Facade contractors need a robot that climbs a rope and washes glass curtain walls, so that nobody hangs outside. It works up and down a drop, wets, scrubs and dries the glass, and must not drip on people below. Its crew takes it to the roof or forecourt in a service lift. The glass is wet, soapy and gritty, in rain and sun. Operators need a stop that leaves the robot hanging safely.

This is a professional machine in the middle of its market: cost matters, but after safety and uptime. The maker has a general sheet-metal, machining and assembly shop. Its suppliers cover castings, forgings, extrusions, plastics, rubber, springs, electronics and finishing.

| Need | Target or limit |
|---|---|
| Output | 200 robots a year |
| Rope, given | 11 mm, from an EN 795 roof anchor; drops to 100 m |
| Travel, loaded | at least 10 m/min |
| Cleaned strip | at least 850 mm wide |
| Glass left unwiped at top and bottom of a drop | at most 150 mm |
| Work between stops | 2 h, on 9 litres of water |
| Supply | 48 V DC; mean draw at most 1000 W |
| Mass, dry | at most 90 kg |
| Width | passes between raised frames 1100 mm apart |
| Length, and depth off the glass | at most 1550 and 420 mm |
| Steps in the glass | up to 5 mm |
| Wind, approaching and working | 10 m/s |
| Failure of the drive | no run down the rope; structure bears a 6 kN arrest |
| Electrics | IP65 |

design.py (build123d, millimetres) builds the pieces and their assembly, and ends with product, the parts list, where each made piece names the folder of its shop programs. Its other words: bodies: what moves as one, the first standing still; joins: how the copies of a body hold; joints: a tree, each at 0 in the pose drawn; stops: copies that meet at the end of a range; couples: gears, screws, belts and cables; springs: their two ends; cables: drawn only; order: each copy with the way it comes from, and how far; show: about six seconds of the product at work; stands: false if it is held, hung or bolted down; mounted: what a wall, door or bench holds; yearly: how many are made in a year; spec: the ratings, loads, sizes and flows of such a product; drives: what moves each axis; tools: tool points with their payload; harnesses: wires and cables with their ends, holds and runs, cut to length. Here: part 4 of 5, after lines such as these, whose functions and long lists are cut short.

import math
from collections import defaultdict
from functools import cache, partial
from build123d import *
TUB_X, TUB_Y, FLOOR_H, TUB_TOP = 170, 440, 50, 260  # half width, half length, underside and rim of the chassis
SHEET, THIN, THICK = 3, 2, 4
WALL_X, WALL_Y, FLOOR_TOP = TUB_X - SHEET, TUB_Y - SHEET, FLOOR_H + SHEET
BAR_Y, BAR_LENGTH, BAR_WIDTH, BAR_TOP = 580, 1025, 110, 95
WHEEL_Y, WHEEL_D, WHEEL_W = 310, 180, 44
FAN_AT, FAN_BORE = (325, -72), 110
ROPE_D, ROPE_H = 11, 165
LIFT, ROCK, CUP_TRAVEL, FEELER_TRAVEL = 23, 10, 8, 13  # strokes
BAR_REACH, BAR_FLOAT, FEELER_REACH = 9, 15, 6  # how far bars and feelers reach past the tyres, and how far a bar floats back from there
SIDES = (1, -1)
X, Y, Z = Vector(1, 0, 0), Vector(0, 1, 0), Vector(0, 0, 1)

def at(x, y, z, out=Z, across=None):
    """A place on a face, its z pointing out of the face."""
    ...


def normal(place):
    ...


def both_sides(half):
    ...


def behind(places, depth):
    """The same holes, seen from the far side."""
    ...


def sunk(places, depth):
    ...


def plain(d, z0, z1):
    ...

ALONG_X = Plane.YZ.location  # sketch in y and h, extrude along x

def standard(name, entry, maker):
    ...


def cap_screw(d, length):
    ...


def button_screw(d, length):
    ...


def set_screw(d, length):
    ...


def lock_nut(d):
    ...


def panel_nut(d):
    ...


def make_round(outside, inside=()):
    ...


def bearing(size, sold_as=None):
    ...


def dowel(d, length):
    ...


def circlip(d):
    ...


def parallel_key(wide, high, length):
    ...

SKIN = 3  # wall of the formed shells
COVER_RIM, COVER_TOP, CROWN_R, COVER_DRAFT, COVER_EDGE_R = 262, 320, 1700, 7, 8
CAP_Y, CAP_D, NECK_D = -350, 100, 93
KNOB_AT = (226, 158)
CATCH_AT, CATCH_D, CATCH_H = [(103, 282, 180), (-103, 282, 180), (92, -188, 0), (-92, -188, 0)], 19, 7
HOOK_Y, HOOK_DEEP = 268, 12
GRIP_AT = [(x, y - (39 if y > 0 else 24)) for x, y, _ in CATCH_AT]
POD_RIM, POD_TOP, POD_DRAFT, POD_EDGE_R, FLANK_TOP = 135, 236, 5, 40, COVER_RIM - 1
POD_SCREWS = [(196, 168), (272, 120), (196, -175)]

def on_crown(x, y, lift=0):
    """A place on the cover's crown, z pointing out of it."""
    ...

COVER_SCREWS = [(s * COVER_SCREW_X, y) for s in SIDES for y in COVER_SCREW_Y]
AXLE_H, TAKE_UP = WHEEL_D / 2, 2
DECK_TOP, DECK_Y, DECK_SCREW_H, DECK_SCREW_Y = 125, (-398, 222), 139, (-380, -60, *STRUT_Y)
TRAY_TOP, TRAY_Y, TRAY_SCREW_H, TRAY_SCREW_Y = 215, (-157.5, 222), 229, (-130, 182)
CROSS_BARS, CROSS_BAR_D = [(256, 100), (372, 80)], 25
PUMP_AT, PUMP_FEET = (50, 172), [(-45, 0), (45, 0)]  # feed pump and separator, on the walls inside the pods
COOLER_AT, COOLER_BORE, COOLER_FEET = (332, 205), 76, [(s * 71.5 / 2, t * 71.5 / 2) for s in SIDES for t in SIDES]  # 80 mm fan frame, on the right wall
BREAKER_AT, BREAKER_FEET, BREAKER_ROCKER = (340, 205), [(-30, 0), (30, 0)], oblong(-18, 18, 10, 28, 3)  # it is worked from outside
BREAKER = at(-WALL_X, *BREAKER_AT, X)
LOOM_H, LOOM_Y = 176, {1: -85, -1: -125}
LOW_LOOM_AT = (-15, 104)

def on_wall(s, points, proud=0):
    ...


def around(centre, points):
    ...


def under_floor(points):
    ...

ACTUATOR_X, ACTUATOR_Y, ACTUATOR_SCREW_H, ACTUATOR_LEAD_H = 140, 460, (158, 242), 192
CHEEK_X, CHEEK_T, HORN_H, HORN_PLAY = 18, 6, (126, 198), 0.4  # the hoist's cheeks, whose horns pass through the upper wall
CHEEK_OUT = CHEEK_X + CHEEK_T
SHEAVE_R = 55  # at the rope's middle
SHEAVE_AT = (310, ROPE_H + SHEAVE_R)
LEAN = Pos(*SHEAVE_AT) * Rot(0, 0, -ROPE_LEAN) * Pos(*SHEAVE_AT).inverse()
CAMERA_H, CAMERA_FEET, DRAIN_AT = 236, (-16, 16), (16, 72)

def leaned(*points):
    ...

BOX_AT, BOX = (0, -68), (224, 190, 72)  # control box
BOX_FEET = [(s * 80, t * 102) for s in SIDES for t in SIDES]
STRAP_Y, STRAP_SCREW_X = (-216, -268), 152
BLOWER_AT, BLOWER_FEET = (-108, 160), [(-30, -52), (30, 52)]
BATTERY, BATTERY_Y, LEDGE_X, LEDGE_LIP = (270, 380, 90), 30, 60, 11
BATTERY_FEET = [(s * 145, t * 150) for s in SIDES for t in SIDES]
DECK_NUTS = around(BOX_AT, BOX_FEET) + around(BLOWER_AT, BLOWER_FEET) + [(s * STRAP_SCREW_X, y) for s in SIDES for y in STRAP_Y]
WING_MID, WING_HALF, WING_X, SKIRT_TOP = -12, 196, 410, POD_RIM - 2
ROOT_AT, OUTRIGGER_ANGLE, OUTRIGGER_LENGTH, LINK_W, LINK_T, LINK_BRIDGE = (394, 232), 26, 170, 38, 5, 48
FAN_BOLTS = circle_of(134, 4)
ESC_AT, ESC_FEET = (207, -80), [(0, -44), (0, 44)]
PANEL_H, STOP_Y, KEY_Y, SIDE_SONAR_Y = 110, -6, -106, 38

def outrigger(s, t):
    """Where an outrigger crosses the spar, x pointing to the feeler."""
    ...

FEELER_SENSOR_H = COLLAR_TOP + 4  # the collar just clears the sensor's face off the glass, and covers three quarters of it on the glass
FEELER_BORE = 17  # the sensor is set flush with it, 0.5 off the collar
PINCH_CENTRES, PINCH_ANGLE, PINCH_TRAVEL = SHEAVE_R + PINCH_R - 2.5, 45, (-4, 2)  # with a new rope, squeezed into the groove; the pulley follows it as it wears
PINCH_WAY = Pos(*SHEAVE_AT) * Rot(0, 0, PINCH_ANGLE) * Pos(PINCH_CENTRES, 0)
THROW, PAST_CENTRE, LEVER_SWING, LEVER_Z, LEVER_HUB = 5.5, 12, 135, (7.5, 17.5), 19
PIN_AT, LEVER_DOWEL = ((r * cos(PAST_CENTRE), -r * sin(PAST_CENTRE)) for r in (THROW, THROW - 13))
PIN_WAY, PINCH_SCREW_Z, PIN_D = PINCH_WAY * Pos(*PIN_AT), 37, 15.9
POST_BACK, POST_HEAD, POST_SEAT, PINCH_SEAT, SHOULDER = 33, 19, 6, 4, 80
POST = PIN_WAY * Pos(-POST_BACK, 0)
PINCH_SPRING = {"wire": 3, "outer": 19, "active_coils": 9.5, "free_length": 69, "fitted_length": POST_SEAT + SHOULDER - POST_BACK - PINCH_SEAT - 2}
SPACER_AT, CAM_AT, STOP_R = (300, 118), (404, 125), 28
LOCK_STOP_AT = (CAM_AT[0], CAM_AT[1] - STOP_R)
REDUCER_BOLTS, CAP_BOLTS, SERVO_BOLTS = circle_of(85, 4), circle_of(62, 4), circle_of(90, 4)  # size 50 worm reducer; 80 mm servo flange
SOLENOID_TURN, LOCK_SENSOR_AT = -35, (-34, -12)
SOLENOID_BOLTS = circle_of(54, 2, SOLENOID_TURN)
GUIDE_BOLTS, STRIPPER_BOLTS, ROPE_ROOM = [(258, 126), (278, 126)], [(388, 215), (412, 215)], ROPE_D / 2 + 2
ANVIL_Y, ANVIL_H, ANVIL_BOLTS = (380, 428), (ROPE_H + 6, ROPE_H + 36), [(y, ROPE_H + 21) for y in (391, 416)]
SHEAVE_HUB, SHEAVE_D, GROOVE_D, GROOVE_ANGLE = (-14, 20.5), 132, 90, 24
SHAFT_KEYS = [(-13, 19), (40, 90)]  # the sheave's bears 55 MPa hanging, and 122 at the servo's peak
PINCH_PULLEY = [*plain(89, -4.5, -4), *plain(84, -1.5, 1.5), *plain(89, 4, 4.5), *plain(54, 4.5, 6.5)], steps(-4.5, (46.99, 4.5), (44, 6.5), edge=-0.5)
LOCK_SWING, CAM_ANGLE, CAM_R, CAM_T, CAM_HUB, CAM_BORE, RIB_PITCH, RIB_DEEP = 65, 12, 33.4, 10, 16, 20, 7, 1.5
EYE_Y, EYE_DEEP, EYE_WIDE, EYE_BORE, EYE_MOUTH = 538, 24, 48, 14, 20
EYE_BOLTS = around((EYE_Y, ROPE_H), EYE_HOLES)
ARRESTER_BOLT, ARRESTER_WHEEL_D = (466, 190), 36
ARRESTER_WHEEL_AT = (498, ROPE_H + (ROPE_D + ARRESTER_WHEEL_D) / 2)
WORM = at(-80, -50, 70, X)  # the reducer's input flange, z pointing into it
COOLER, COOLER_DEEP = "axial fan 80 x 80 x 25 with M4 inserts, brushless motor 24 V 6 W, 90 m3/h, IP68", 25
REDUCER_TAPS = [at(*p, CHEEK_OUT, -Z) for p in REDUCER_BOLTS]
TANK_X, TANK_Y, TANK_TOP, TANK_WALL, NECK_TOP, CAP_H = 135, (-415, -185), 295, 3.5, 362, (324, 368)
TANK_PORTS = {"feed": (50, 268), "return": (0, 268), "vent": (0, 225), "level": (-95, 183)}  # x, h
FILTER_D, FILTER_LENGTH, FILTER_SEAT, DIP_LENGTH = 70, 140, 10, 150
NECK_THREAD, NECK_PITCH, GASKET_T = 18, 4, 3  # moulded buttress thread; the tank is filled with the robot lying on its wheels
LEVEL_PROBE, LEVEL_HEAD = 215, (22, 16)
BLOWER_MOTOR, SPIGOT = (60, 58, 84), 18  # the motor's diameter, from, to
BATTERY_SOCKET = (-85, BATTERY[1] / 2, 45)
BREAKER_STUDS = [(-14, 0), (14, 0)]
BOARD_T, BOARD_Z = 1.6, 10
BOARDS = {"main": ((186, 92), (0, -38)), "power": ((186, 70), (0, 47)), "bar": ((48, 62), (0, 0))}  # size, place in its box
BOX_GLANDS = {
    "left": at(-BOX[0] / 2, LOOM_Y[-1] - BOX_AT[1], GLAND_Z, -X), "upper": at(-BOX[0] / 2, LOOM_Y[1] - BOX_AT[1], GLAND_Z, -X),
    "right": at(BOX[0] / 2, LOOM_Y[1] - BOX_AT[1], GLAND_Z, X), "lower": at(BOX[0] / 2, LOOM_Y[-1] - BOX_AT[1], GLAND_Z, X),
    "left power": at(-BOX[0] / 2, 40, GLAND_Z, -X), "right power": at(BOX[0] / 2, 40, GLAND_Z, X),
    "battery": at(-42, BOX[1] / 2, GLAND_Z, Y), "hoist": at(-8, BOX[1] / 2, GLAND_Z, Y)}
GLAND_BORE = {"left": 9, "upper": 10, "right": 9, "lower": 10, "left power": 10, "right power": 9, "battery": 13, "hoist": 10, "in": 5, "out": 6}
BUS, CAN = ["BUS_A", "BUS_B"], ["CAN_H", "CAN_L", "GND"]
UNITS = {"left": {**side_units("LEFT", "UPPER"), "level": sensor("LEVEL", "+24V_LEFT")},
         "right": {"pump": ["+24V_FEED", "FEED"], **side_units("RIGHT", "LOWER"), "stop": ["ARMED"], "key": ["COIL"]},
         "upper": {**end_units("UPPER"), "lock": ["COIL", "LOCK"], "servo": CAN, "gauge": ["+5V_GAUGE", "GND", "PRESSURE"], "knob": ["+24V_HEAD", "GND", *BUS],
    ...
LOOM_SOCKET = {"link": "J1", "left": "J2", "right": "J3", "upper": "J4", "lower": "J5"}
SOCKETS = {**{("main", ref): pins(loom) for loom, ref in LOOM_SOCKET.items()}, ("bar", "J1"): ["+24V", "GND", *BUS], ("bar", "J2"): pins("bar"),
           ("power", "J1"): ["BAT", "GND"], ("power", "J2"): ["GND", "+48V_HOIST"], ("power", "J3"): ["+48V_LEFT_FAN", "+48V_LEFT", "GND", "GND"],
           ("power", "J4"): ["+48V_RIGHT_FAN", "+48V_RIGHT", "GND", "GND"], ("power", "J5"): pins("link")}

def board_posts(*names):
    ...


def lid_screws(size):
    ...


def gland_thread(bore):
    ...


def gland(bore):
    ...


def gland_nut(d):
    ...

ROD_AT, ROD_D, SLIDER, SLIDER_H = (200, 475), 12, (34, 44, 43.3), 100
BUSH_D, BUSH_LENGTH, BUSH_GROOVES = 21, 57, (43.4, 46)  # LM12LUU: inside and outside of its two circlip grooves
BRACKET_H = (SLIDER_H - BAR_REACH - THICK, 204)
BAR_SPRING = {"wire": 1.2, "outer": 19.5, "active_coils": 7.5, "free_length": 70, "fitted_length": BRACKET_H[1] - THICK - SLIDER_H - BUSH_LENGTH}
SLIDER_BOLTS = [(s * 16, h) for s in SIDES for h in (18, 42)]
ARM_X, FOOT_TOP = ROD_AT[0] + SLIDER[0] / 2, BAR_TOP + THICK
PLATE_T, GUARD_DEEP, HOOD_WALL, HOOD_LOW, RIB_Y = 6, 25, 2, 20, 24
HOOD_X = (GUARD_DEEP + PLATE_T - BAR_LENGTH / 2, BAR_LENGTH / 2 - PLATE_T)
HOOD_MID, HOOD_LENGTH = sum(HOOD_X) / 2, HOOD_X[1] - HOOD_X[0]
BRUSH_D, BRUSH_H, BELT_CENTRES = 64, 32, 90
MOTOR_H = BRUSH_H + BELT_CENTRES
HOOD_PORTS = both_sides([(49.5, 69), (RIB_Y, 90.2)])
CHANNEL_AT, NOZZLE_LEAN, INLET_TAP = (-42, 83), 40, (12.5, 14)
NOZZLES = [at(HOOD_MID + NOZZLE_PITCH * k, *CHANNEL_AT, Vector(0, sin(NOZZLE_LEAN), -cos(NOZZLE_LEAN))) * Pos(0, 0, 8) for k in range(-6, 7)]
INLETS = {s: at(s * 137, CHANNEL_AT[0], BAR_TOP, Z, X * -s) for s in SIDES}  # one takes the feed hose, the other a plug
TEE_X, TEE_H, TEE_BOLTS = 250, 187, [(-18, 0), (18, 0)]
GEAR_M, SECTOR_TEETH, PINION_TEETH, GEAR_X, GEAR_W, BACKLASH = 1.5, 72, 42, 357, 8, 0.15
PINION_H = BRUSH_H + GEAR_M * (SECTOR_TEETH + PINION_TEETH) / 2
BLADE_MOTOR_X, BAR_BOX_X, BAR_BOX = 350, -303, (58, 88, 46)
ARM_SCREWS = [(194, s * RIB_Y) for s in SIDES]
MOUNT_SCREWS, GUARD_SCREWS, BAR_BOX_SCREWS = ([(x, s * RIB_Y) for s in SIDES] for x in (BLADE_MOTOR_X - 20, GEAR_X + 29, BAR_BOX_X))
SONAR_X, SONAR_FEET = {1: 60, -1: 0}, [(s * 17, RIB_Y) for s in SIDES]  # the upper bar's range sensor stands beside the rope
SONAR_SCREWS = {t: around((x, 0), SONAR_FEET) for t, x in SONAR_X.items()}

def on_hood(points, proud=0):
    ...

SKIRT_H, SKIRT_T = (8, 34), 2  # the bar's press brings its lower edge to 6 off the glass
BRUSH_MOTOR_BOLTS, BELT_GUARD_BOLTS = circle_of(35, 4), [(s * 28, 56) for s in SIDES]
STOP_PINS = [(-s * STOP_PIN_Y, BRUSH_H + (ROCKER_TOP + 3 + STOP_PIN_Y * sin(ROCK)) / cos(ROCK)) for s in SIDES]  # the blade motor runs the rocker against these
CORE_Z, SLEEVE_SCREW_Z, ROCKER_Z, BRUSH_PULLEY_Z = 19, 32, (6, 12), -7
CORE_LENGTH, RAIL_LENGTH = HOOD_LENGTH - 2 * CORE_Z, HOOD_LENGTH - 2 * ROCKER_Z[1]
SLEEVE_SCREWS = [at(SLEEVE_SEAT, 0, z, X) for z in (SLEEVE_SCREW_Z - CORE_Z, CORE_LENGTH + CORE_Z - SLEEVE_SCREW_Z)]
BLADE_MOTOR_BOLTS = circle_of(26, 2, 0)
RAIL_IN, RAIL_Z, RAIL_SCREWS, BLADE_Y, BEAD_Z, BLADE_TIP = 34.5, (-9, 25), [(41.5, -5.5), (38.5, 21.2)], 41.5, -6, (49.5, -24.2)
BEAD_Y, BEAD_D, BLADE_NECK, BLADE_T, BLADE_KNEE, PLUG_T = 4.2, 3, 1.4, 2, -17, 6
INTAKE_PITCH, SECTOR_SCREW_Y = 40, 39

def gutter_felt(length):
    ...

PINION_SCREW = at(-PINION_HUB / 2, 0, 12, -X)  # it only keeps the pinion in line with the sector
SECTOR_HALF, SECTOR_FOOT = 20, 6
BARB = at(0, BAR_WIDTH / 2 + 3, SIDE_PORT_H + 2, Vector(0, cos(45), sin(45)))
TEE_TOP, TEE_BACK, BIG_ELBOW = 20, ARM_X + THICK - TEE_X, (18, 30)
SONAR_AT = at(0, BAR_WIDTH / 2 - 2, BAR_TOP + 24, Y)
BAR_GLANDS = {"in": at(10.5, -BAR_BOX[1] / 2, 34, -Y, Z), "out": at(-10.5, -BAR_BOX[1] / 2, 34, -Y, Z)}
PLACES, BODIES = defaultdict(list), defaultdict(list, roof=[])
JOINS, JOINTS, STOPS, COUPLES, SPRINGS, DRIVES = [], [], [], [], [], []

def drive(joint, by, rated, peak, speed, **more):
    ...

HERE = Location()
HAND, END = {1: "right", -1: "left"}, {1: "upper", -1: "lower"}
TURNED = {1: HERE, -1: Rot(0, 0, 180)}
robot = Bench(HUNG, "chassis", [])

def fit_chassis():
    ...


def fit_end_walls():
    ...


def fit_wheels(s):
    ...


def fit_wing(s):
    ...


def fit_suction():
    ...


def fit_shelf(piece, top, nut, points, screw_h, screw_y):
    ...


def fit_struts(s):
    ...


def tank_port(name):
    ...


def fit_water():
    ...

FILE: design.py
def fit_tank():
    bench = robot.aside()
    tank = bench.put("Tank", Pos(0, CAP_Y))
    fitting = bench.aside(tank_port("feed"))
    pipe = fitting.put("Dip pipe", HERE, Z * -20, press=fitting.put("Tank elbow", press=tank))
    bench.bring(fitting, "feed pipe", Y * (DIP_LENGTH + 10))
    bench.put("Tank elbow", tank_port("return"), Y * 20, press=tank)
    bench.put("Tank vent", tank_port("vent"), Y * 20, press=tank)
    bench.put("Level sensor", tank_port("level"), Y * (LEVEL_PROBE + 10), press=tank)
    to_neck = CAP_Y - TANK_Y[1] + DIP_LENGTH + FILTER_D / 2 + 1
    bench.put("Cup filter", tank_port("feed") * Pos(0, 0, -DIP_LENGTH), Y * -(FILTER_SEAT + 1), X * -TANK_PORTS["feed"][0], Y * to_neck, Z * 230, press=pipe)
    robot.bring(bench, "tank", Z * 220)
    for y in STRAP_Y:
        robot.put("Tank strap", Pos(0, y), Z * 220)
        robot.screws(button_screw(4, 8), [at(s * STRAP_SCREW_X, y, DECK_TOP + THIN) for s in SIDES])


def fit_hoist():
    hoist = robot.aside(ALONG_X)
    axis, lock, pins = hoist.on(Pos(*SHEAVE_AT)), hoist.on(LEAN * Pos(*CAM_AT)), [SPACER_AT, *leaned(LOCK_STOP_AT)]
    reducer = [axis.copy("Reducer case"), axis.copy("Worm wheel", body="sheave"), axis.copy("Worm", WORM, "hoist rotor")]
    axis.step(reducer)
    servo = axis.on(WORM).unit([("Servo stator", None), ("Servo rotor", "hoist rotor")], HERE, Z * -50)
    axis.on(WORM).screws(cap_screw(5, 20), [at(*p, -10, -Z) for p in SERVO_BOLTS])
    drive_cheek = hoist.put("Drive cheek", Pos(0, 0, CHEEK_X), Z * -30)
    post = hoist.put("Spring post", POST, Z * -40, press=drive_cheek)
    lock.put("Cam bush", Pos(0, 0, CHEEK_X), Z * -20, press=drive_cheek)
    axis.screws(button_screw(8, 16), sunk(REDUCER_TAPS, -CHEEK_T))
    spindle = axis.aside(body="sheave")
    shaft = spindle.put("Sheave shaft")
    for z0, z1 in SHAFT_KEYS:
        spindle.put(parallel_key(8, 7, z1 - z0), Pos(8.5, 0, z0), X * 15)
    sheave = spindle.put("Sheave", HERE, Z * -50)
    spindle.put(circlip(25), Pos(0, 0, SHEAVE_HUB[0] - 1.25), Z * -30, snap=shaft)
    axis.bring(spindle, "sheave", Z * -100)
    _, stop = (hoist.put("Hoist pin", Pos(*p), Z * -40) for p in pins)
    pinch, release = hoist.on(PIN_WAY), hoist.aside(PINCH_WAY, "pinch lever")
    eccentric, wheel = release.put("Pinch eccentric"), release.aside(body="pinch pulley")
    pulley = wheel.put("Pinch pulley")
    outer, inner = wheel.unit(zip(bearing("61906", "ball bearing 61906-2RS 30 x 47 x 9"), (None, release.body)), Pos(0, 0, PINCH_PULLEY[0][0][1]), Z * -20)
    JOINS.extend([[outer, pulley, "press"], [inner, eccentric, "press"]])
    release.bring(wheel, "pinch pulley", Z * 30)
    peg = release.put(dowel(4, 20), Pos(*LEVER_DOWEL, LEVER_Z[1] - 20.5), Z * 25, press=eccentric)
    lever = release.put("Pinch lever", HERE, Z * 20, press=peg)
    pinch.bring(release, "pinch lever", X * 90)
    pinch.put(standard("Washer M16", {"bought": "ISO7089 M16"}, partial(make_round, plain(30, 0, 3), plain(17, 0, 3))), Pos(0, 0, 0.3 - CHEEK_X), Z * -20, body=release.body)
    pin = pinch.put("Pinch pin", HERE, Z * -100, body="pinch")
    for piece, points, way in (("Rope guide", GUIDE_BOLTS, -X), ("Rope stripper", STRIPPER_BOLTS, X)):
        for p in points:
            hoist.put("Guide spacer", Pos(*p), Z * -40)
        hoist.put(piece, HERE, way * 110)
        hoist.screws(cap_screw(5, 35), [at(*p, -CHEEK_T / 2, -Z) for p in points])
        hoist.each(lock_nut(5), [at(*p, CHEEK_OUT) for p in points], 12)
    hoist.put("Anvil", LEAN, Z * -50)
    cam = lock.aside(body="rope lock")
    cam_shaft = cam.put("Cam shaft")
    for s in (-1, 1):
        plate = cam.put("Lock cam", Pos(0, 0, s * CAM_T / 2), Z * 40, press=cam_shaft)
        cam.put("Spring pin", at(0, 12 - CAM_HUB, s * CAM_T / 2, Y), Y * -30, press=cam_shaft)
    lock.bring(cam, "cam", Z * -50)
    for s in SIDES:
        if s < 0:
            side = hoist.aside()
            bearing_cheek = side.put("Bearing cheek", Pos(0, 0, -CHEEK_OUT))
            side.put("Spring post", POST * Rot(180, 0, 0), Z * 40, press=bearing_cheek)
            side.put("Cam bush", LEAN * at(*CAM_AT, -CHEEK_X, -Z), Z * 20, press=bearing_cheek)
            hoist.bring(side, "bearing cheek", Z * -40)
        hoist.screws(button_screw(8, 20), [at(*p, s * CHEEK_OUT, Z * s) for p in pins])
        hoist.screws(button_screw(6, 20), [at(*p, s * CHEEK_OUT, Z * s) for p in leaned(*ANVIL_BOLTS)])
    for s in SIDES:
        tie, seat = pinch.on(at(PINCH_SEAT, 0, s * PINCH_SCREW_Z, X)), PINCH_SPRING["fitted_length"]
        SPRINGS.append({"copy": tie.put("Pinch spring", HERE, Z * 30), "from": ["pinch", tie.point(0, 0, 0)], "to": ["chassis", tie.point(0, 0, seat)]})
        tie.put("Seat washer", Pos(0, 0, seat), Z * 30)
        tie.each("Shoulder screw", [Pos(0, 0, seat + 2)], SHOULDER + 15)
    end = axis.aside()
    cap = end.put("Bearing cap")
    outer, inner = end.unit(zip(bearing("6004"), (None, "sheave")), Pos(0, 0, -30), Z * 20)
    JOINS.extend([[outer, cap, "press"], [inner, shaft, "press"]])
    axis.bring(end, "bearing cap", Z * -30)
    axis.screws(cap_screw(5, 16), [at(*p, -33, -Z) for p in CAP_BOLTS])
    lock.each("Lock sensor", [at(*LOCK_SENSOR_AT, -CAM_T - 1, -Z)])
    lock.each(panel_nut(8), [at(*LOCK_SENSOR_AT, -CHEEK_OUT, -Z)], 35)
    solenoid = lock.unit([("Lock solenoid", None), ("Lock armature", "rope lock")], HERE, Z * -30)
    lock.screws(button_screw(4, 10), [at(*p, -CHEEK_OUT - 3, -Z) for p in SOLENOID_BOLTS])
    hoist.each("Cross bar", [at(*p, 0, -Z) for p in CROSS_BARS], 240)
    robot.bring(hoist, "hoist", Z * 280)
    robot.screws(button_screw(8, 20), [p for s in SIDES for p in on_wall(s, CROSS_BARS)])
    axis.joint("sheave", "hinge", (0, 0, 0), -Z)
    axis.on(WORM).joint("hoist rotor", "hinge", (0, 0, 60), Z)
    pinch.joint("pinch", "slide", (0, 0, 0), X, range=list(PINCH_TRAVEL))
    pinch.on(body="pinch").joint(release.body, "hinge", (0, 0, 0), Z, range=[0, LEVER_SWING])
    release.joint("pinch pulley", "hinge", (0, 0, 0), Z)
    STOPS.extend({"joint": release.body, "at": end, "between": [lever, post]} for end in (0, LEVER_SWING))
    STOPS.extend({"joint": "pinch", "at": end, "between": [pin, drive_cheek]} for end in PINCH_TRAVEL)
    STOPS.append({"joint": "rope lock", "at": LOCK_SWING, "between": [plate, stop]})
    lock.joint("rope lock", "hinge", (0, 0, 0), -Z, range=[0, LOCK_SWING])
    COUPLES.append({"follows": "hoist rotor", "drive": "sheave", "ratio": 80, "between": reducer[:0:-1], "unit": True})
    # The sheave grips the rope and lets its tail run out; it winds none up as a drum would
    COUPLES.append({"follows": "climb", "drive": "sheave", "ratio": round(-math.radians(SHEAVE_R), 3), "drum": sheave})
    drive("sheave", servo, 65, 110, 225, brake=True)  # 208 degrees a second climb 0.2 m
    drive("rope lock", solenoid, 0.1, 0.3, 500)  # the coil only holds the cam open, and the unit's spring shuts it


def fit_arrester():
    horns = robot.on(ALONG_X * LEAN)
    horns.unit([("Arrester frame", None), ("Arrester wheel", "arrester wheel")], HERE, Y * 70)
    horns.put("Rope eye", Pos(EYE_Y, ROPE_H), X * 40)
    for d, points in ((8, [ARRESTER_BOLT]), (5, EYE_BOLTS)):
        bolts = [at(*p, CHEEK_OUT) for p in points]
        horns.screws(cap_screw(d, 60), bolts)
        horns.each(lock_nut(d), behind(bolts, 2 * CHEEK_OUT), 15)
    horns.joint("arrester wheel", "hinge", (*ARRESTER_WHEEL_AT, 0), Z)


def fit_cooler():
    wall = robot.on(at(WALL_X, *COOLER_AT, -X))
    drive("cooling fan", wall.unit([("Cooling fan", None), ("Cooling rotor", "cooling fan")], HERE, Z * 5, Y * -150), 0.008, 0.01, 30000)
    robot.screws(button_screw(4, 10), on_wall(1, around(COOLER_AT, COOLER_FEET)))
    wall.joint("cooling fan", "hinge", (0, 0, COOLER_DEEP / 2), Z)


CONTROL_BOX = Pos(*BOX_AT, DECK_TOP)


def fit_box(bench, boards, glands):
    for name in boards:
        bench.put(f"{name.capitalize()} board", Pos(*BOARDS[name][1], BOARD_Z), Z * 80)
    bench.screws(cap_screw(3, 8), sunk(board_posts(*boards), -BOARD_T))
    fitted = {}
    for name, place in glands.items():
        fitted[name] = bench.each(gland(GLAND_BORE[name]), [place], 12)[0]
        bench.each(gland_nut(gland_thread(GLAND_BORE[name])), behind([place], 2.5), 8)
    return fitted

def fit_electrics():
    box = robot.aside(CONTROL_BOX)
    case = box.put("Control box")
    box.each("Tank buffer", [at(s * 45, -BOX[1] / 2, 40, -Y) for s in SIDES], glue=case)
    glands = fit_box(box, ("main", "power"), BOX_GLANDS)
    robot.bring(box, "control box", Z * 220)
    robot.screws(button_screw(4, 8), [at(*p, DECK_TOP + 3) for p in around(BOX_AT, BOX_FEET)])
    return glands


def fit_breaker():
    robot.put("Breaker", BREAKER, X * 5, Z * 150)
    robot.screws(button_screw(5, 10), on_wall(-1, around(BREAKER_AT, BREAKER_FEET)))


def fit_fan(s):
    joint, centre = f"{HAND[s]} fan", (s * FAN_AT[0], FAN_AT[1])
    fan = robot.unit([("Fan duct", None), ("Fan rotor", joint), ("Fan cone", None)], Pos(*centre, FLOOR_TOP), Z * 120)
    robot.screws(button_screw(4, 10), under_floor(around(centre, FAN_BOLTS)))
    robot.joint(joint, "hinge", (*centre, 170), Z)
    drive(joint, fan, 0.35, 0.45, 138000)
    feet = [(s * x, y) for x, y in POD_SCREWS]
    robot.each("Pod pillar", [at(*p, FLOOR_TOP) for p in feet], 40)
    robot.screws(button_screw(5, 12), under_floor(feet))


BAR_FRAME = {t: TURNED[t] * Pos(0, BAR_Y, 0) for t in SIDES}
BRUSH_ENDS = at(HOOD_X[0], 0, BRUSH_H, X), at(HOOD_X[1], 0, BRUSH_H, -X, -Y)
BAR_BOX_AT = Pos(BAR_BOX_X, 0, BAR_TOP)


def fit_roller(bar, end):
    """Rocker, brush and end plates. Returns the sector."""
    brush, blades = f"{end} brush", f"{end} blades"
    rocker = bar.aside(Pos(0, 0, BRUSH_H), blades)
    sector = rocker.put("Sector", at(GEAR_X, 0, 0, X))
    for s, piece in zip(SIDES, ("Outer rail", "Inner rail")):
        rail = rocker.put(piece, HERE, Z * -30)
        rocker.screws(cap_screw(3, 12), [at(GEAR_X + GEAR_W / 2, s * SECTOR_SCREW_Y, RAIL_Z[1] + SECTOR_FOOT)])
        slot = rocker.on(at(HOOD_MID, s * BLADE_Y, BEAD_Z, X * s, Y * s))
        for z in (-RAIL_LENGTH / 2, RAIL_LENGTH / 2 - PLUG_T):
            slot.put("Slot plug", Pos(0, 0, z), Y * -20, glue=rail)
        for k, strip in zip(SIDES, ("Squeegee", "Inlet strip")):
            slot.put(strip, Pos(k * BEAD_Y, 0), Z * s * RAIL_LENGTH)
    bar.bring(rocker, blades, Z * -90)
    roller = bar.aside(body=brush)
    roller.put("Brush core", BRUSH_ENDS[0] * Pos(0, 0, CORE_Z))
    stubs = []
    for s, place, piece in zip(SIDES, BRUSH_ENDS, ("Drive stub", "Idle stub")):
        stubs.append(roller.on(place).put(piece, TURNED[s], Z * -40))
    roller.put("Brush sleeve", BRUSH_ENDS[0] * Pos(0, 0, CORE_Z), X * HOOD_LENGTH)
    roller.on(BRUSH_ENDS[0] * Pos(0, 0, CORE_Z)).screws(button_screw(4, 16), SLEEVE_SCREWS)
    bar.bring(roller, brush, Z * -80)
    for place, piece, stub in zip(BRUSH_ENDS, ("Motor plate", "Idle plate"), stubs):
        side = bar.on(place)
        rocker_cheek = side.put("Rocker cheek", HERE, Z * -50, body=blades)
        side.on(body=blades).screws(cap_screw(3, 12), [at(*p, ROCKER_Z[0], -Z) for p in both_sides(RAIL_SCREWS)])
        bench = side.aside()
        plate = bench.put(piece, Pos(0, -BRUSH_H, -PLATE_T))
        seat = bench.put("Brush boss", HERE, Z * 20, press=plate)
        outer, inner = bench.unit(zip(bearing("6001"), (None, brush)), Pos(0, 0, 6), Z * 20)
        JOINS.append([outer, seat, "press"])
        if piece == "Motor plate":
            JOINS.append([inner, stub, "press"])
        else:
            dowels = bench.each(dowel(6, 18), [Pos(y, h - BRUSH_H, -PLATE_T) for y, h in STOP_PINS], 10, press=plate)
            STOPS.extend({"joint": blades, "at": s * ROCK, "between": [rocker_cheek, pin]} for s, pin in zip(SIDES, dowels))
        side.bring(bench, f"{end} {piece.lower()}", Z * -60)
        side.screws(button_screw(4, 16), [at(y, h - BRUSH_H, -PLATE_T, -Z) for y, h in HOOD_PORTS])
    bar.joint(brush, "hinge", (HOOD_MID, 0, BRUSH_H), X)
    bar.joint(blades, "hinge", (HOOD_MID, 0, BRUSH_H), X, range=[-ROCK, ROCK])
    return sector


def fit_bar_drives(bar, end, sector):
    brush, blades, side = f"{end} brush", f"{end} blades", bar.on(BRUSH_ENDS[0])
    motor = side.unit([("Brush motor", None), ("Brush motor shaft", brush + " motor")], at(0, BELT_CENTRES, 0, -Z), Z * 30, Y * 60)
    side.screws(button_screw(4, 12), [at(*p, -PLATE_T, -Z) for p in around((0, BELT_CENTRES), BRUSH_MOTOR_BOLTS)])
    pulleys = []
    for y, body in ((BELT_CENTRES, brush + " motor"), (0, brush)):
        shaft = side.on(at(0, y, BRUSH_PULLEY_Z, -Z), body)
        pulleys.append(shaft.put("Brush pulley", HERE, Z * 30))
        shaft.screws(set_screw(4, 6), [at(9.5, 0, 3.75, X)])
    belt = side.put("Brush belt", at(0, 0, BRUSH_PULLEY_Z - 13.85, Z, Y), Z * -30)
    bar.put("Belt guard", at(HOOD_X[0] - PLATE_T, 0, 0, -X, -Y), X * -40)
    bar.screws(button_screw(4, 8), [at(HOOD_X[0] - PLATE_T - 2.5, *p, -X) for p in BELT_GUARD_BOLTS])
    bar.joint(brush + " motor", "hinge", (HOOD_X[0], 0, MOTOR_H), X)
    COUPLES.append({"follows": brush + " motor", "drive": brush, "between": pulleys, "belt": belt})
    drive(brush, motor, 1.2, 1.5, 1920)

    bench, face = bar.aside(), at(BLADE_MOTOR_X, 0, PINION_H, X)
    shaft = bench.on(face * Rot(0, 0, 90 + 180 / PINION_TEETH), blades + " pinion")
    bench.put("Motor mount")
    motor = [bench.copy("Blade motor", face), shaft.copy("Blade motor shaft")]
    bench.step(motor, X * -40)
    bench.screws(button_screw(3, 8), [face * Pos(*p, SHEET) for p in BLADE_MOTOR_BOLTS])
    pinion = shaft.put("Pinion", Pos(0, 0, GEAR_X - BLADE_MOTOR_X), Z * 30)
    shaft.screws(set_screw(4, 6), sunk([Pos(0, 0, GEAR_X - BLADE_MOTOR_X) * PINION_SCREW], 1))
    bar.bring(bench, blades + " drive", Z * 40)
    bar.screws(cap_screw(5, 12), on_hood(MOUNT_SCREWS, SHEET))
    bar.put("Pinion guard", HERE, Z * 60)
    bar.screws(button_screw(5, 12), on_hood(GUARD_SCREWS, 3))
    bar.joint(blades + " pinion", "hinge", (BLADE_MOTOR_X, 0, PINION_H), X)
    COUPLES.append({"follows": blades + " pinion", "drive": blades, "ratio": -SECTOR_TEETH / PINION_TEETH, "between": [pinion, sector]})
    drive(blades, motor, 5, 5.7, 100)


def hose_elbow(t):
    """On the robot's left, pointing at the body."""
    return at(-t * TEE_X, 0, TEE_H + TEE_TOP, Z, -Y)


def fit_bar(t):
    end, lift, mount = END[t], f"{END[t]} lift", robot.on(BAR_FRAME[t])
    bar, rod_y = mount.aside(body=f"{end} float"), ROD_AT[1] - BAR_Y
    hood = bar.put("Hood")
    bar.screws(set_screw(8, 8), [at(x, *CHANNEL_AT, out) * Pos(0, 0, -3) for x, out in zip(HOOD_X, (-X, X))])
    bar.each("Nozzle", NOZZLES, 12)
    for x0, x1 in ((HOOD_X[0], -TEE_X - 9.5), (9.5 - TEE_X, TEE_X - 9.5), (TEE_X + 9.5, HOOD_X[1])):  # between the suction ports
        bar.put(gutter_felt(round(x1 - x0)), at((x0 + x1) / 2, 0, BRUSH_H, X * -t, Y * -t), Y * t * 20, Z * -40, glue=hood)
    for s in SIDES:
        bar.put("Hood skirt", Pos(0, s * (BAR_WIDTH + SKIRT_T) / 2), Y * s * 20, glue=hood)
    fit_bar_drives(bar, end, fit_roller(bar, end))
    for s in SIDES:
        arm, tee_at = bar.aside(), TURNED[s] * Pos(TEE_X, 0, TEE_H)
        foot = arm.put(f"{HAND[s].capitalize()} arm")
        block = arm.on(Pos(s * ROD_AT[0], rod_y, SLIDER_H) * TURNED[s])
        block.put("Slider", HERE, X * -20)
        bush = block.put("Linear bush", HERE, Z * 70)
        block.each(circlip(BUSH_D), [at(0, 0, (BUSH_LENGTH + k * BUSH_GROOVES[0]) / 2, Z * k) for k in SIDES], 12, snap=bush)
        SPRINGS.append({"copy": block.put("Bar spring", Pos(0, 0, BUSH_LENGTH), Z * 30), "from": [bar.body, block.point(0, 0, BUSH_LENGTH)],
                        "to": ["chassis", block.point(0, 0, BUSH_LENGTH + BAR_SPRING["fitted_length"])]})
        block.screws(button_screw(5, 12), [at(SLIDER[0] / 2 + THICK, *p, X) for p in SLIDER_BOLTS])
        tee = arm.put("Suction tee", tee_at, X * s * 30)
        arm.on(tee_at).screws(cap_screw(4, 14), [at(ARM_X - TEE_X, *p, -X) for p in TEE_BOLTS])
        arm.on(tee_at).each(lock_nut(4), [at(TEE_BACK + THICK, *p, X) for p in TEE_BOLTS], 7)
        arm.each(*(("Tee plug", [tee_at * Pos(0, 0, TEE_TOP)]) if s == t else ("Hose elbow", [hose_elbow(t)])), 15)
        bar.bring(arm, f"{end} {HAND[s]} arm", *([X * -18] * (s < 0)), Z * 130)
        bar.screws(button_screw(5, 12), on_hood([(s * x, y) for x, y in ARM_SCREWS], THICK))
        if s > 0:
            cross = bar.put("Cross hose", Pos(0, 0, TEE_H) * Rot(90 * (t > 0), 0, 0), X * -20)
        JOINS.append([cross, tee, "press"])  # the hoses are only pushed over their barbs, and pull off by hand
        for side in SIDES:
            loop = bar.on(Pos(s * TEE_X, 0) * TURNED[side])
            fitting = loop.aside()
            port = fitting.put("Suction port", BARB, glue=hood)
            fitting.put("Port seal", BARB, Y * -10, glue=port)
            loop.bring(fitting, port.lower(), Y * 20)
            hose = loop.put("Branch hose", HERE, Vector(0, 30, 12), press=port)
            JOINS.append([hose, tee, "press"])
    bar.each("Water inlet", [INLETS[t]], 15)
    bar.screws(button_screw(6, 8), [INLETS[-t]])
    sonar = bar.on(Pos(SONAR_X[t], 0))
    sonar.put("Sensor bracket", HERE, Z * 20)
    bar.screws(button_screw(5, 10), on_hood(SONAR_SCREWS[t], THIN) + on_hood(SONAR_SCREWS[-t]))  # the second pair shuts the other bar's holes
    sonar.each("Range sensor", [SONAR_AT], 40)
    sonar.each(panel_nut(18), behind([SONAR_AT], THIN), 30)
    bar.put("Bar box", BAR_BOX_AT, Z * 130)
    bar.each("Sealing washer", on_hood(BAR_BOX_SCREWS, 2.5), 50)
    bar.screws(button_screw(5, 12), on_hood(BAR_BOX_SCREWS, 3.5))
    glands = fit_box(bar.on(BAR_BOX_AT), ["bar"], BAR_GLANDS)
    mount.bring(bar, f"{end} bar", Y * 150)
    for s in SIDES:
        guide = mount.on(Pos(s * ROD_AT[0], rod_y))
        guide.put("Guide rod", HERE, Z * 110)
        guide.put("Large washer", at(0, 0, BRACKET_H[0], -Z), Z * -20)
        guide.screws(button_screw(6, 12), [at(0, 0, BRACKET_H[0] - 2, -Z)])
        hanger = mount.on(Pos(s * ACTUATOR_X, ACTUATOR_Y - BAR_Y), lift)
        hanger.put("Lift sleeve", HERE, Z * -30)
        washer = hanger.put("Large washer", at(0, 0, BAR_TOP, -Z), Z * -20)
        hanger.screws(button_screw(6, 30), [at(0, 0, BAR_TOP - 2, -Z)])
    middle = (0, rod_y, SLIDER_H + BUSH_LENGTH / 2)
    mount.joint(lift, "slide", middle, Z, range=[-BAR_REACH, LIFT])
    mount.on(body=lift).joint(bar.body, "slide", middle, Z, range=[0, BAR_FLOAT])
    STOPS.append({"joint": lift, "at": -BAR_REACH, "between": [bush, bush.replace("Linear bush", "Rod bracket")]})
    STOPS.extend({"joint": bar.body, "at": h, "between": [foot, other]} for h, other in ((0, washer), (BAR_FLOAT, bush.replace("Linear bush", "Lift rod"))))
    return glands


def shut(box, piece, size):
    box.put(piece, HERE, Z * 140)
    box.screws(button_screw(4, 12), sunk(lid_screws(size), -4))


def fit_battery():
    fit_shelf("Battery tray", TRAY_TOP, 6, around((0, BATTERY_Y), BATTERY_FEET), TRAY_SCREW_H, TRAY_SCREW_Y)
    robot.put("Battery", Pos(0, BATTERY_Y, TRAY_TOP), Y * (LEDGE_LIP + 1), Z * 160)
    robot.screws(cap_screw(6, 14), [at(*p, TRAY_TOP + 6) for p in around((0, BATTERY_Y), BATTERY_FEET)])


def fit_covers():
    for s in SIDES:
        robot.put(f"{HAND[s].capitalize()} pod", HERE, Z * 36, X * s * 32, Z * 160)
        robot.screws(button_screw(5, 12), [at(s * x, y, FLANK_TOP) for x, y in POD_SCREWS])
    bench = robot.aside()
    cover = bench.put("Cover")
    for s, piece in zip(SIDES, ("Radio puck", "Wind sensor")):
        place = on_crown(s * KNOB_AT[0], KNOB_AT[1])
        bench.each(piece, [place])
        bench.each(panel_nut(12), behind([place], SKIN + 0.05), 15)
    lid = bench.aside(body="hatch")
    hatch = lid.put("Hatch")
    lid.put("Hatch hook", on_crown(0, HOOK_Y, -0.07), Z * -20, glue=hatch)
    lid.each("Grip strip", [on_crown(*p, SKIN) for p in GRIP_AT[:2]], glue=hatch)
    bench.each("Grip strip", [on_crown(*p) for p in GRIP_AT[2:]], glue=cover)
    bench.bring(lid, "hatch", (Y + Z) * 45)
    catches = {f"catch {k}": on_crown(x, y) * Rot(0, 0, turned) for k, (x, y, turned) in enumerate(CATCH_AT, 1)}
    for name, place in catches.items():
        bench.put("Catch sleeve", place, normal(place) * 30)
        pair = [bench.put("Friction washer", place, normal(place) * 30), bench.put("Hatch catch", place, normal(place) * 30, body=name)]
        bench.on(place).joint(name, "hinge", (0, 0, SKIN), Z, holds_by=pair)
    bench.screws(button_screw(4, 16), sunk(catches.values(), -CATCH_H))
    bench.each(lock_nut(4), behind(catches.values(), SKIN), 12)
    bench.joint("hatch", "slide", (0, 0, COVER_TOP), (Y + Z).normalized(), range=[0, 60], loose=True, after=dict.fromkeys(catches, 180))
    robot.bring(bench, "cover", Z * 120)
    robot.screws(button_screw(4, 10), [on_crown(*p) for p in COVER_SCREWS])
    pair = [robot.put("Cap gasket", Pos(0, CAP_Y, NECK_TOP), Z * 20), robot.put("Tank cap", Pos(0, CAP_Y), Z * 50, body="cap")]
    robot.joint("cap", "screw", (0, CAP_Y, NECK_TOP - NECK_THREAD / 2), Z, pitch=NECK_PITCH, range=[0, 360 * NECK_THREAD / NECK_PITCH], comes_out=True, holds_by=pair)


fit_chassis()
for hand in SIDES:
    fit_wheels(hand)
    fit_wing(hand)
fit_suction()
BEFORE_DECK = robot.order[-1]["put"][0]
fit_shelf("Deck", DECK_TOP, 4, DECK_NUTS, DECK_SCREW_H, DECK_SCREW_Y)
for hand in SIDES:
    fit_struts(hand)
GLANDS = fit_electrics()
fit_hoist()
fit_end_walls()
fit_arrester()
fit_cooler()
fit_water()
fit_breaker()
BAR_GLAND_COPIES = {end: fit_bar(end) for end in SIDES}
for hand in SIDES:
    fit_fan(hand)

# ---------------------------------------------------------------- wires and hoses
HARNESSES = []
CUT_LIST = {  # the free length that leads to each hold and end
    "Battery loom": {"gland": 69, "near": 105, "far": 86, "battery": 205, "load": 210, "line": 110},
    "Hoist loom": {"gland": 66, "servo": 90},
    "Board link": {"main": 48},
    "Upper loom": {"gland": 85, "first": 85, "deck": 150, "gauge": 110, "window": 140, "pump": 145, "servo": 100, "second": 145, "third": 135, "post": 125,
        "head": 140, "left lift": 95, "lock": 135, "left sill": 175, "right sill": 145, "riser": 92, "right lift": 80, "knob": 210, "blower": 175, "cam": 140},
    "Lower loom": {"gland": 85, "first": 125, "deck": 195, "pump": 70, "motors": 208, "foot": 100, "right wheel": 90, "left wheel": 90, "middle": 55, "camera": 70,
        "right": 100, "left": 100, "left lift": 80, "right lift": 80, "second": 145, "third": 135, "post": 125, "knob": 210, "cooler": 60},
    "Right power loom": {"gland": 58, "fan": 180, "wall": 155, "corner": 110, "wheel": 150},
    "Right fan phases": {"motor": 82},
    "Right loom": {"gland": 85, "fork": 85, "fan": 85, "ahead": 60, "lower ear": 265, "lower": 60, "rim": 94, "axle": 101, "last": 80, "bar gland": 210, "bar": 60,
        "lower link": 135, "lower feeler": 74, "upper": 65, "pump": 75, "wing": 215, "range": 85, "upper ear": 120, "buttons": 85, "stop": 30, "key": 130,
        "upper link": 135, "upper feeler": 74},
    "Upper bar loom": {"gland": 60, "fork": 14, "brush": 110, "first": 220, "second": 106, "third": 106, "range": 128, "fourth": 106, "blades": 120},
    "Left power loom": {"gland": 58, "fan": 180, "wall": 155, "corner": 110, "wheel": 150, "blower": 165},
    "Left fan phases": {"motor": 82},
    "Left loom": {"gland": 85, "fork": 85, "fan": 95, "ahead": 60, "lower ear": 230, "lower link": 135, "lower feeler": 74, "upper": 105, "level": 85, "wing": 215,
        "rim": 209, "axle": 101, "last": 80, "bar gland": 210, "bar": 60, "range": 85, "upper ear": 120, "upper link": 135, "upper feeler": 74},
    "Lower bar loom": {"gland": 60, "fork": 14, "brush": 110, "first": 220, "second": 106, "third": 106, "range": 70, "fourth": 106, "blades": 120},
    "Cup hose 1": {"to": 180},
    "Cup hose 2": {"to": 87},
    "Cup hose 3": {"to": 87},
    "Cup hose 4": {"to": 180},
    "Cup hose 5": {"to": 180},
    "Cup hose 6": {"to": 87},
    "Cup hose 7": {"to": 87},
    "Cup hose 8": {"to": 180},
    "Upper vacuum hose": {"to": 29},
    "Upper feed hose": {"to": 635},
    "Upper recovery hose": {"guard": 180, "to": 298},
    "Lower vacuum hose": {"to": 29},
    "Lower feed hose": {"to": 745},
    "Lower recovery hose": {"guard": 278, "to": 298},
    "Tank hose": {"box": 255, "to": 135},
    "Return hose": {"to": 325},
    "Vent hose": {"to": 320},
    "Drain hose": {"floor": 110, "to": 150},
}
COLOURS = {"+": "red", "BAT": "red", "GND": "black", "BUS_A": "white", "BUS_B": "brown", "CAN_H": "yellow", "CAN_L": "green", "COIL": "orange", "": "blue"}
HEAVY = {"bar": "AWG20 flex", "brush": "AWG20", "main": "AWG18"}  # the rest is AWG22
DTP = {"amps": 25, "mm2": 3.3}  # the fans' plugs are Deutsch DTP, with size 12 contacts
PAIRS = [BUS, CAN[:2], ["GND", "VIDEO"], ["VIDEO", "GND"]]


def colour(net):
    return next(c for key, c in COLOURS.items() if net.startswith(key))


def wire(net, start, end, size, amps):
    return [net, start, end, f"{size} {colour(net)}", amps]


def nearest(piece, point):
    return f"{piece}-{1 + min(range(len(PLACES[piece])), key=lambda k: (PLACES[piece][k].position - Vector(point)).length, default=0)}"


def put_after(copy, new, order):
    for k, step in enumerate(list(order)):
        if "steps" in step:
            put_after(copy, new, step["steps"])
        elif copy in step["put"]:
            order.insert(k + 1, new)


class Harness:
    """Collects ends, holds and runs in a bench's frame."""

    def __init__(self, name, bench=robot, cover=None):
        self.bench, self.cover, self.ends, self.holds = bench, cover, {}, {}
        self.entry = {"name": name, "ends": self.ends, "holds": self.holds, "runs": []}
        HARNESSES.append(self.entry)

    def end(self, name, piece, by, p, out, row=None, **more):
        point = self.bench.point(*p)
        self.ends[name] = {"on": nearest(piece, point), "by": by, "at": point, "out": self.bench.way(out), **({"row": self.bench.way(row)} if row else {}),
                           **({"fitted_in_place": True} if by.startswith(("Superseal", "Deutsch", "M8", "lead")) else {}), **more}

    def socket(self, name, board, ref, **more):
        self.ends[name] = {"board": board, "ref": ref, "fitted_in_place": True, "keyed": "coded housing", **more}

    def hold(self, name, p, along, **by):
        self.holds[name] = {**by, "at": self.bench.point(*p), "along": self.bench.way(along)}
        return name

    def gland(self, name, copy, place):
        return self.hold(name, (place * Pos(0, 0, 12)).position, normal(place), by=copy)

    def tie(self, name, on, p, out, along, bundle, early=False, **more):
        """A tie on a mount of its own; an early one is stuck on while its piece is still bare, or after the step that it names."""
        mount = self.bench.put("Tie mount", at(*p, out, along), out * 8, glue=on)
        if early:
            put_after(on if early is True else early, robot.order.pop(), robot.order)
        return self.hold(name, Vector(p) + out * (5 + bundle / 2), along, tie=mount, **more)

    def run(self, *way, cover=None):
        lengths, via, cover = [CUT_LIST[self.entry["name"]][v] for v in way[1:] if isinstance(v, str)], [], cover or self.cover
        for v in way:
            via += [self.bench.point(*v)] if isinstance(v, tuple) else [v, lengths.pop(0)] if lengths else [v]
        self.entry["runs"].append({"via": via, "cover": cover} if cover else via)

    def feed(self, loom):
        """A wire from each pin of the board's plug to its unit; data and video run in twisted pairs."""
        amps, before, wires, pairs = {"pump": 1, "bar": 3.3, "brush": 2.5, "main": 4}, 0, [], []
        for unit, nets in UNITS[loom].items():
            twisted = [(k, k + 1) for k in range(1, len(nets)) if nets[k - 1:k + 1] in PAIRS]
            pairs += [{"kind": "2x0.34 twisted pair flex", "d": 2.8, "from": "board", "to": unit,
                       "cores": [[nets[k - 1], str(before + k), str(k), colour(nets[k - 1]), 0.2] for k in pair]} for pair in twisted]
            wires += [wire(f"{net}>+24V" if (unit, k) == ("bar", 1) else net, f"board.{before + k}", f"{unit}.{k}", HEAVY.get(unit, "AWG22"), amps.get(unit, 0.7))
                      for k, net in enumerate(nets, 1) if k not in sum(twisted, ())]
            before += len(nets)
        self.entry.update({"wires": wires, "cables": pairs} if pairs else {"wires": wires})


def from_box(name, board, ref):
    loom = Harness(f"{name.capitalize()} loom", cover="ties")
    loom.socket("board", board, ref)
    loom.run("board", loom.gland("gland", GLANDS[name], CONTROL_BOX * BOX_GLANDS[name]))
    return loom


def signal_loom(name):
    loom = from_box(name, "Main board-1", LOOM_SOCKET[name])
    loom.feed(name)
    return loom


def wire_supply():
    loom = from_box("battery", "Power board-1", "J1")
    loom.cover = None
    loom.end("battery", "Battery", "SB50", (BATTERY_SOCKET[0], BATTERY_Y + BATTERY_SOCKET[1], TRAY_TOP + BATTERY_SOCKET[2]), Y, X, after="Battery-1")
    for name, stud, out in zip(("line", "load"), BREAKER_STUDS, (-Y, -Z)):
        loom.end(name, "Breaker", "ring M6", (BREAKER * Pos(*stud, 24)).position, out, X)
    loom.run("gland", loom.tie("near", "Deck-1", (-48, 125, DECK_TOP), Z, Y, 11), loom.tie("far", "Deck-1", (-48, 208, DECK_TOP), Z, Y, 11))
    loom.run("far", (-55, 268, 160), (-72, 285, 230), "battery")
    loom.run("far", (-62, 300, 146), (-85, 350, 146), (-135, 354, 160), "load")
    loom.run("battery", (-115, 285, 232), "line")
    loom.entry["wires"] = [wire(*ends, "AWG8 silicone", 47) for ends in (("+PACK", "battery.1", "line.1"), ("BAT", "load.1", "board.1"), ("GND", "battery.2", "board.2"))]

    loom = from_box("hoist", "Power board-1", "J2")
    loom.end("servo", "Servo stator", "lead", (30, 95, LOOM_H), -X, Z)
    loom.run("gland", "servo")
    loom.entry["wires"] = [wire(net, f"board.{k}", f"servo.{k}", "AWG12 silicone", 16) for k, net in enumerate(SOCKETS["power", "J2"], 1)]

    link = Harness("Board link")
    link.socket("board", "Power board-1", "J5")
    link.socket("main", "Main board-1", "J1")
    link.run("board", "main")
    link.feed("link")


def blower_socket(out):
    d, low, high = BLOWER_MOTOR
    return Vector(*BLOWER_AT, DECK_TOP + (low + high) / 2) + out * d / 2


def wire_drives(s):
    ref = "J4" if s > 0 else "J3"
    loom = from_box(f"{HAND[s]} power", "Power board-1", ref)
    loom.end("fan", "Fan controller", "Deutsch 2", (s * ESC_AT[0], -50, FLOOR_TOP + 18), Z, X, **DTP)
    loom.end("wheel", "Wheel motor", "Deutsch 2", (s * 50, 29 - WHEEL_Y, 100), Y, Z)
    outward = [(s * 143, -24, 160), (s * 143, -17, 122), (s * TUB_X, *LOW_LOOM_AT)]
    loom.run("gland", (s * 146, -34, 160), (s * 148, -48, 115), loom.tie("wall", "Chassis-1", (s * WALL_X, -110, 96), X * -s, Y, 5, True),
             loom.tie("corner", "Chassis-1", (s * WALL_X, -215, 96), X * -s, Y, 5, True), (s * 130, -252, 104), (s * 72, -248, 104), "wheel")
    loom.entry["wires"] = [wire(net, f"board.{k}", end, "AWG14 silicone" if "FAN" in net else "AWG16 silicone", amps)
                           for k, (net, end, amps) in enumerate(zip(SOCKETS["power", ref], ("fan.1", "wheel.1", "fan.2", "wheel.2"), (21, 2.1) * 2), 1)]
    loom.run("gland", *outward, (s * 200, -26, 116), "fan")
    if s < 0:  # blower and wheel motor are crimped together in the plug's AWG12 contacts
        loom.end("blower", "Recovery blower", "Deutsch 2", blower_socket(-Y), -Y, X, keyed="DT housing, smaller than the fan's DTP")
        loom.run("gland", (-144, -14, 186), (-134, 30, 197), (-114, 70, 198), "blower")
        loom.entry["wires"] += [wire(net, f"board.{2 * k}", f"blower.{k}", "AWG16 silicone", 2.5) for k, net in enumerate(("+48V_LEFT", "GND"), 1)]
    phases = Harness(f"{HAND[s].capitalize()} fan phases", cover="ties")
    phases.end("controller", "Fan controller", "Deutsch 4", (s * 214, -105, FLOOR_TOP + 18), Z, Y, **DTP)
    phases.end("motor", "Fan duct", "lead", (s * (FAN_AT[0] - FAN_BORE / 2 - 5), FAN_AT[1], AXLE_H), X * -s, Y)
    phases.run("controller", (s * 222, -92, 118), (s * 238, -74, 98), "motor")
    phases.entry["wires"] = [wire(net, f"controller.{k}", f"motor.{k}", "AWG14 silicone", 21) for k, net in enumerate("UVW", 1)]


def wire_side(s):
    """Pump, fan, sensors and buttons of one side, and the bar whose box lies on that side."""
    loom, wing, t = signal_loom(HAND[s]), f"{HAND[s].capitalize()} wing-1", -s

    def on_side(name, y, h, bundle):
        return loom.tie(name, "Chassis-1", (s * TUB_X, y, h), X * s, Y, bundle, True)
    loom.end("fan", "Fan controller", "Superseal 2", (s * 196, -85, FLOOR_TOP + 18), Z, Y)
    loom.end("range", "Range sensor", "lead", (s * (WING_X - 27), SIDE_SONAR_Y, PANEL_H), X * -s)
    loom.run("gland", (s * TUB_X, LOOM_Y[s], LOOM_H), loom.hold("fork", (s * 195, LOOM_Y[s], 152), Z))
    loom.run("fork", "fan")
    loom.run("fork", on_side("ahead", LOOM_Y[s] + 45, 125, 5.5), on_side("upper", 20, 125, 5.5))
    loom.run("upper", (s * 215, 42, 134), (s * 275, 42, 132), loom.tie("wing", wing, (s * 330, 60, FLOOR_TOP), Z, X, 5), "range")
    for end in SIDES:
        arm, name = outrigger(s, end), f"{END[end]} feeler"
        along, clip = arm.x_axis.direction, (arm * Pos(LINK_BRIDGE, 0, FLOOR_H)).position
        loom.end(name, "Feeler sensor", "lead", (arm * Pos(OUTRIGGER_LENGTH - FEELER_BORE / 2 - 40, 0, FEELER_SENSOR_H)).position, -along)
        ear = loom.tie(f"{END[end]} ear", wing, (s * 352, WING_MID + end * 172, FLOOR_TOP), Z, Y, 3.5, True)
        loom.run(*(("wing", (s * 356, 90, 64)) if end > 0 else ("fork", (s * 215, -142, 132), (s * 275, -150, 132), (s * 340, -152, 75))), ear)
        loom.run(ear, *[tuple((arm * Pos(x, s * end * 21, 60)).position) for x in (-25, 10)],
                 loom.tie(f"{END[end]} link", nearest("Outrigger link", robot.point(*clip)), clip, Z, along, 3.5), name, cover="sleeve")
    if s < 0:
        loom.end("level", "Level sensor", "M8 3", (tank_port("level") * Pos(-LEVEL_HEAD[0] / 2, 0, 9)).position, -X, Z, after="@tank")
        loom.run("gland", (-150, -138, 178), (-155, -162, 181), "level")
    else:
        loom.end("pump", "Feed pump", "Superseal 2", (TUB_X + 33, PUMP_AT[0] + 20, PUMP_AT[1] - 25), -Z, Y)
        loom.run("upper", (195, 60, 125), "pump")
        loom.run("fork", on_side("lower", LOOM_Y[s] - 45, 125, 4.5))
        loom.end("stop", "Stop button", "screw", (WING_X - 34, STOP_Y, PANEL_H), -X, Z, pitch=8)
        loom.end("key", "Key switch", "screw", (WING_X - 16, KEY_Y + 10, PANEL_H), Y, X, pitch=4)
        loom.run("wing", (356, 45, 66), loom.hold("buttons", (358, 14, 102), Y), "stop")
        loom.run("buttons", (366, -12, 94), (382, -34, 101), (394, -62, 112), "key")
        loom.entry["wires"].append(wire("COIL_LOOP", "stop.2", "key.2", "AWG22", 0.7))
    loom.socket("bar", f"Bar board-{SIDES.index(t) + 1}", "J1")
    loom.run(END[t], on_side("rim", t * 219, 125, 4.5), on_side("axle", t * WHEEL_Y, 147, 4.5), on_side("last", t * 378, 122, 4.5),
             (s * 215, t * 422, 128), (s * 275, t * 455, 135), loom.gland("bar gland", BAR_GLAND_COPIES[t]["in"], BAR_FRAME[t] * BAR_BOX_AT * BAR_GLANDS["in"]), cover="sleeve")
    loom.run("bar gland", "bar")


def wire_end(t):
    """What the upper and the lower loom share: a vacuum pump, two lift actuators, and the knob on the cover."""
    loom, s = signal_loom(END[t]), -t

    def inside(name, y, h, bundle):
        return loom.tie(name, "Chassis-1", (s * WALL_X, y, h), X * t, Y, bundle)
    loom.end("pump", "Vacuum pump", "Superseal 2", (s * 21, t * 215, FLOOR_TOP + 30), X * s, Y)
    for side in SIDES:
        loom.end(f"{HAND[side]} lift", "Lift actuator", "M8 3", (side * ACTUATOR_X, t * (TUB_Y - 5), ACTUATOR_LEAD_H), Y * s, X, exit=robot.way(-Z))
    stud = on_crown(s * KNOB_AT[0], KNOB_AT[1], -12)
    loom.end("knob", "Radio puck" if s > 0 else "Wind sensor", f"M8 {len(UNITS[END[t]]['knob'])}", stud.position, -normal(stud), X, exit=robot.way(-Y))
    loom.run("gland", (s * 150, LOOM_Y[t] + 14, 190), inside("first", -30, 195, 5.5), inside("second", 110, 195, 5.5), inside("third", 240, 195, 5.5),
             (s * 158, 280, 228), inside("post", 234, 262, 4.5), (s * 150, 170, 276), (s * 170, 115, 280), (s * 215, 110, 278), "knob")
    return loom


def wire_upper():
    loom = wire_end(1)
    loom.end("gauge", "Vacuum sensor", "Superseal 3", (-8, 0, 102), -X, Z)
    loom.end("servo", "Servo stator", "Superseal 3", (30, 140, 155), -X, Y)
    loom.end("lock", "Lock solenoid", "Superseal 2", (-CHEEK_OUT - 26, *leaned(CAM_AT)[0]), -X, Y)
    loom.end("cam", "Lock sensor", "lead", (-CAM_T - 41, *leaned(*around(CAM_AT, [LOCK_SENSOR_AT]))[0]), -X)
    loom.end("blower", "Recovery blower", "Superseal 2", blower_socket(X), X, Y, keyed="label")
    under = DECK_TOP - THIN
    loom.run("gland", (-143, -88, 158), (-136, -82, 120), (-110, -60, 114), loom.tie("deck", "Deck-1", (-102, -25, under), -Z, Y, 5, True), (-70, 0, 110), "gauge")
    loom.run("deck", (-92, 15, 112), loom.tie("window", "Deck-1", (-50, 95, under), -Z, Y.rotate(Axis.Z, -45), 4, True), (-60, 190, 100), "pump")
    loom.run("window", (-20, 130, 116), (-10, 140, 145), "servo")
    loom.run("window", (-30, 145, 114), (-22, 162, 150), (-30, 161, 188), "blower")
    loom.run("third", loom.tie("head", "Chassis-1", (-WALL_X, 365, 150), X, Y, 4.5, "@hoist"), (-145, 410, 150), "left lift")
    loom.run("head", (-120, 398, 132), "lock")
    loom.run("head", (-140, 384, 132), (-100, 370, 114), "cam")
    loom.run("head", (-140, 408, 115), (-120, 422, 68), loom.tie("left sill", "Chassis-1", (-70, 422, FLOOR_TOP), Z, X, 3),
             loom.tie("right sill", "Chassis-1", (70, 422, FLOOR_TOP), Z, X, 3), loom.tie("riser", "Upper wall-1", (115, WALL_Y, 120), -Y, Z, 3), "right lift")


def wire_lower():
    loom = wire_end(-1)
    loom.end("camera", "Camera", "M8 3", (0, 5 - TUB_Y, CAMERA_H), Y, X, exit=robot.way(-Z))
    loom.end("cooler", "Cooling fan", "lead", (WALL_X - COOLER_DEEP + 5, COOLER_AT[0] - 40, COOLER_AT[1] - 24), -Y, Z)
    loom.run("third", "cooler")
    loom.run("gland", (146, -128, 158), (138, -132, 118), (80, -135, 113), loom.tie("deck", "Deck-1", (48, -175, DECK_TOP - THIN), -Z, Y, 7, True), (58, -205, 98), "pump")
    loom.run("deck", (36, -236, 114), (0, -285, 106), loom.hold("motors", (0, -368, 88), Y), (0, -400, 80), loom.tie("foot", "Lower wall-1", (0, -WALL_Y, 115), Y, Z, 4.5),
             loom.tie("middle", "Lower wall-1", (0, -WALL_Y, 165), Y, Z, 4.5), "camera")
    for s in SIDES:
        loom.end(f"{HAND[s]} wheel", "Wheel motor", "Superseal 3", (s * 50, -WHEEL_Y - 29, 85), -Y, Z)
        loom.run("motors", (s * 25, -394, 86), f"{HAND[s]} wheel")
        loom.run("middle", loom.tie(HAND[s], "Lower wall-1", (s * 85, -WALL_Y, 150), Y, X, 3), f"{HAND[s]} lift")


def wire_bar(t):
    number = SIDES.index(t) + 1
    loom = Harness(f"{END[t].capitalize()} bar loom", robot.on(BAR_FRAME[t], f"{END[t]} float"), "sleeve")
    loom.socket("board", f"Bar board-{number}", "J2")
    loom.end("brush", "Brush motor", "lead", (HOOD_X[0] + 120, -24, MOTOR_H), -Y)
    loom.end("blades", "Blade motor", "M8 3", (BLADE_MOTOR_X - 64, -8, PINION_H + 4), -X)
    loom.end("range", "Range sensor", "lead", (Pos(SONAR_X[t], 0) * SONAR_AT * Pos(0, 0, -27)).position, -Y)
    ties = [loom.tie(name, f"Hood-{number}", (x, -10, BAR_TOP), Z, X, 4.5) for name, x in (("first", -150), ("second", -45), ("third", 60), ("fourth", 165))]
    loom.run("board", loom.gland("gland", BAR_GLAND_COPIES[t]["out"], BAR_BOX_AT * BAR_GLANDS["out"]), cover="ties")
    loom.run("gland", loom.hold("fork", (BAR_BOX_AT * BAR_GLANDS["out"] * Pos(0, 0, 26)).position, Y), (-335, -88, 126), (-358, -60, 123), "brush")
    loom.run("fork", (-300, -86, 116), (-275, -64, 114), (-ARM_X - 2, -30, 135), *ties, (ARM_X + 2, -28, 135), "blades")
    loom.run(ties[1], "range")
    loom.feed("bar")
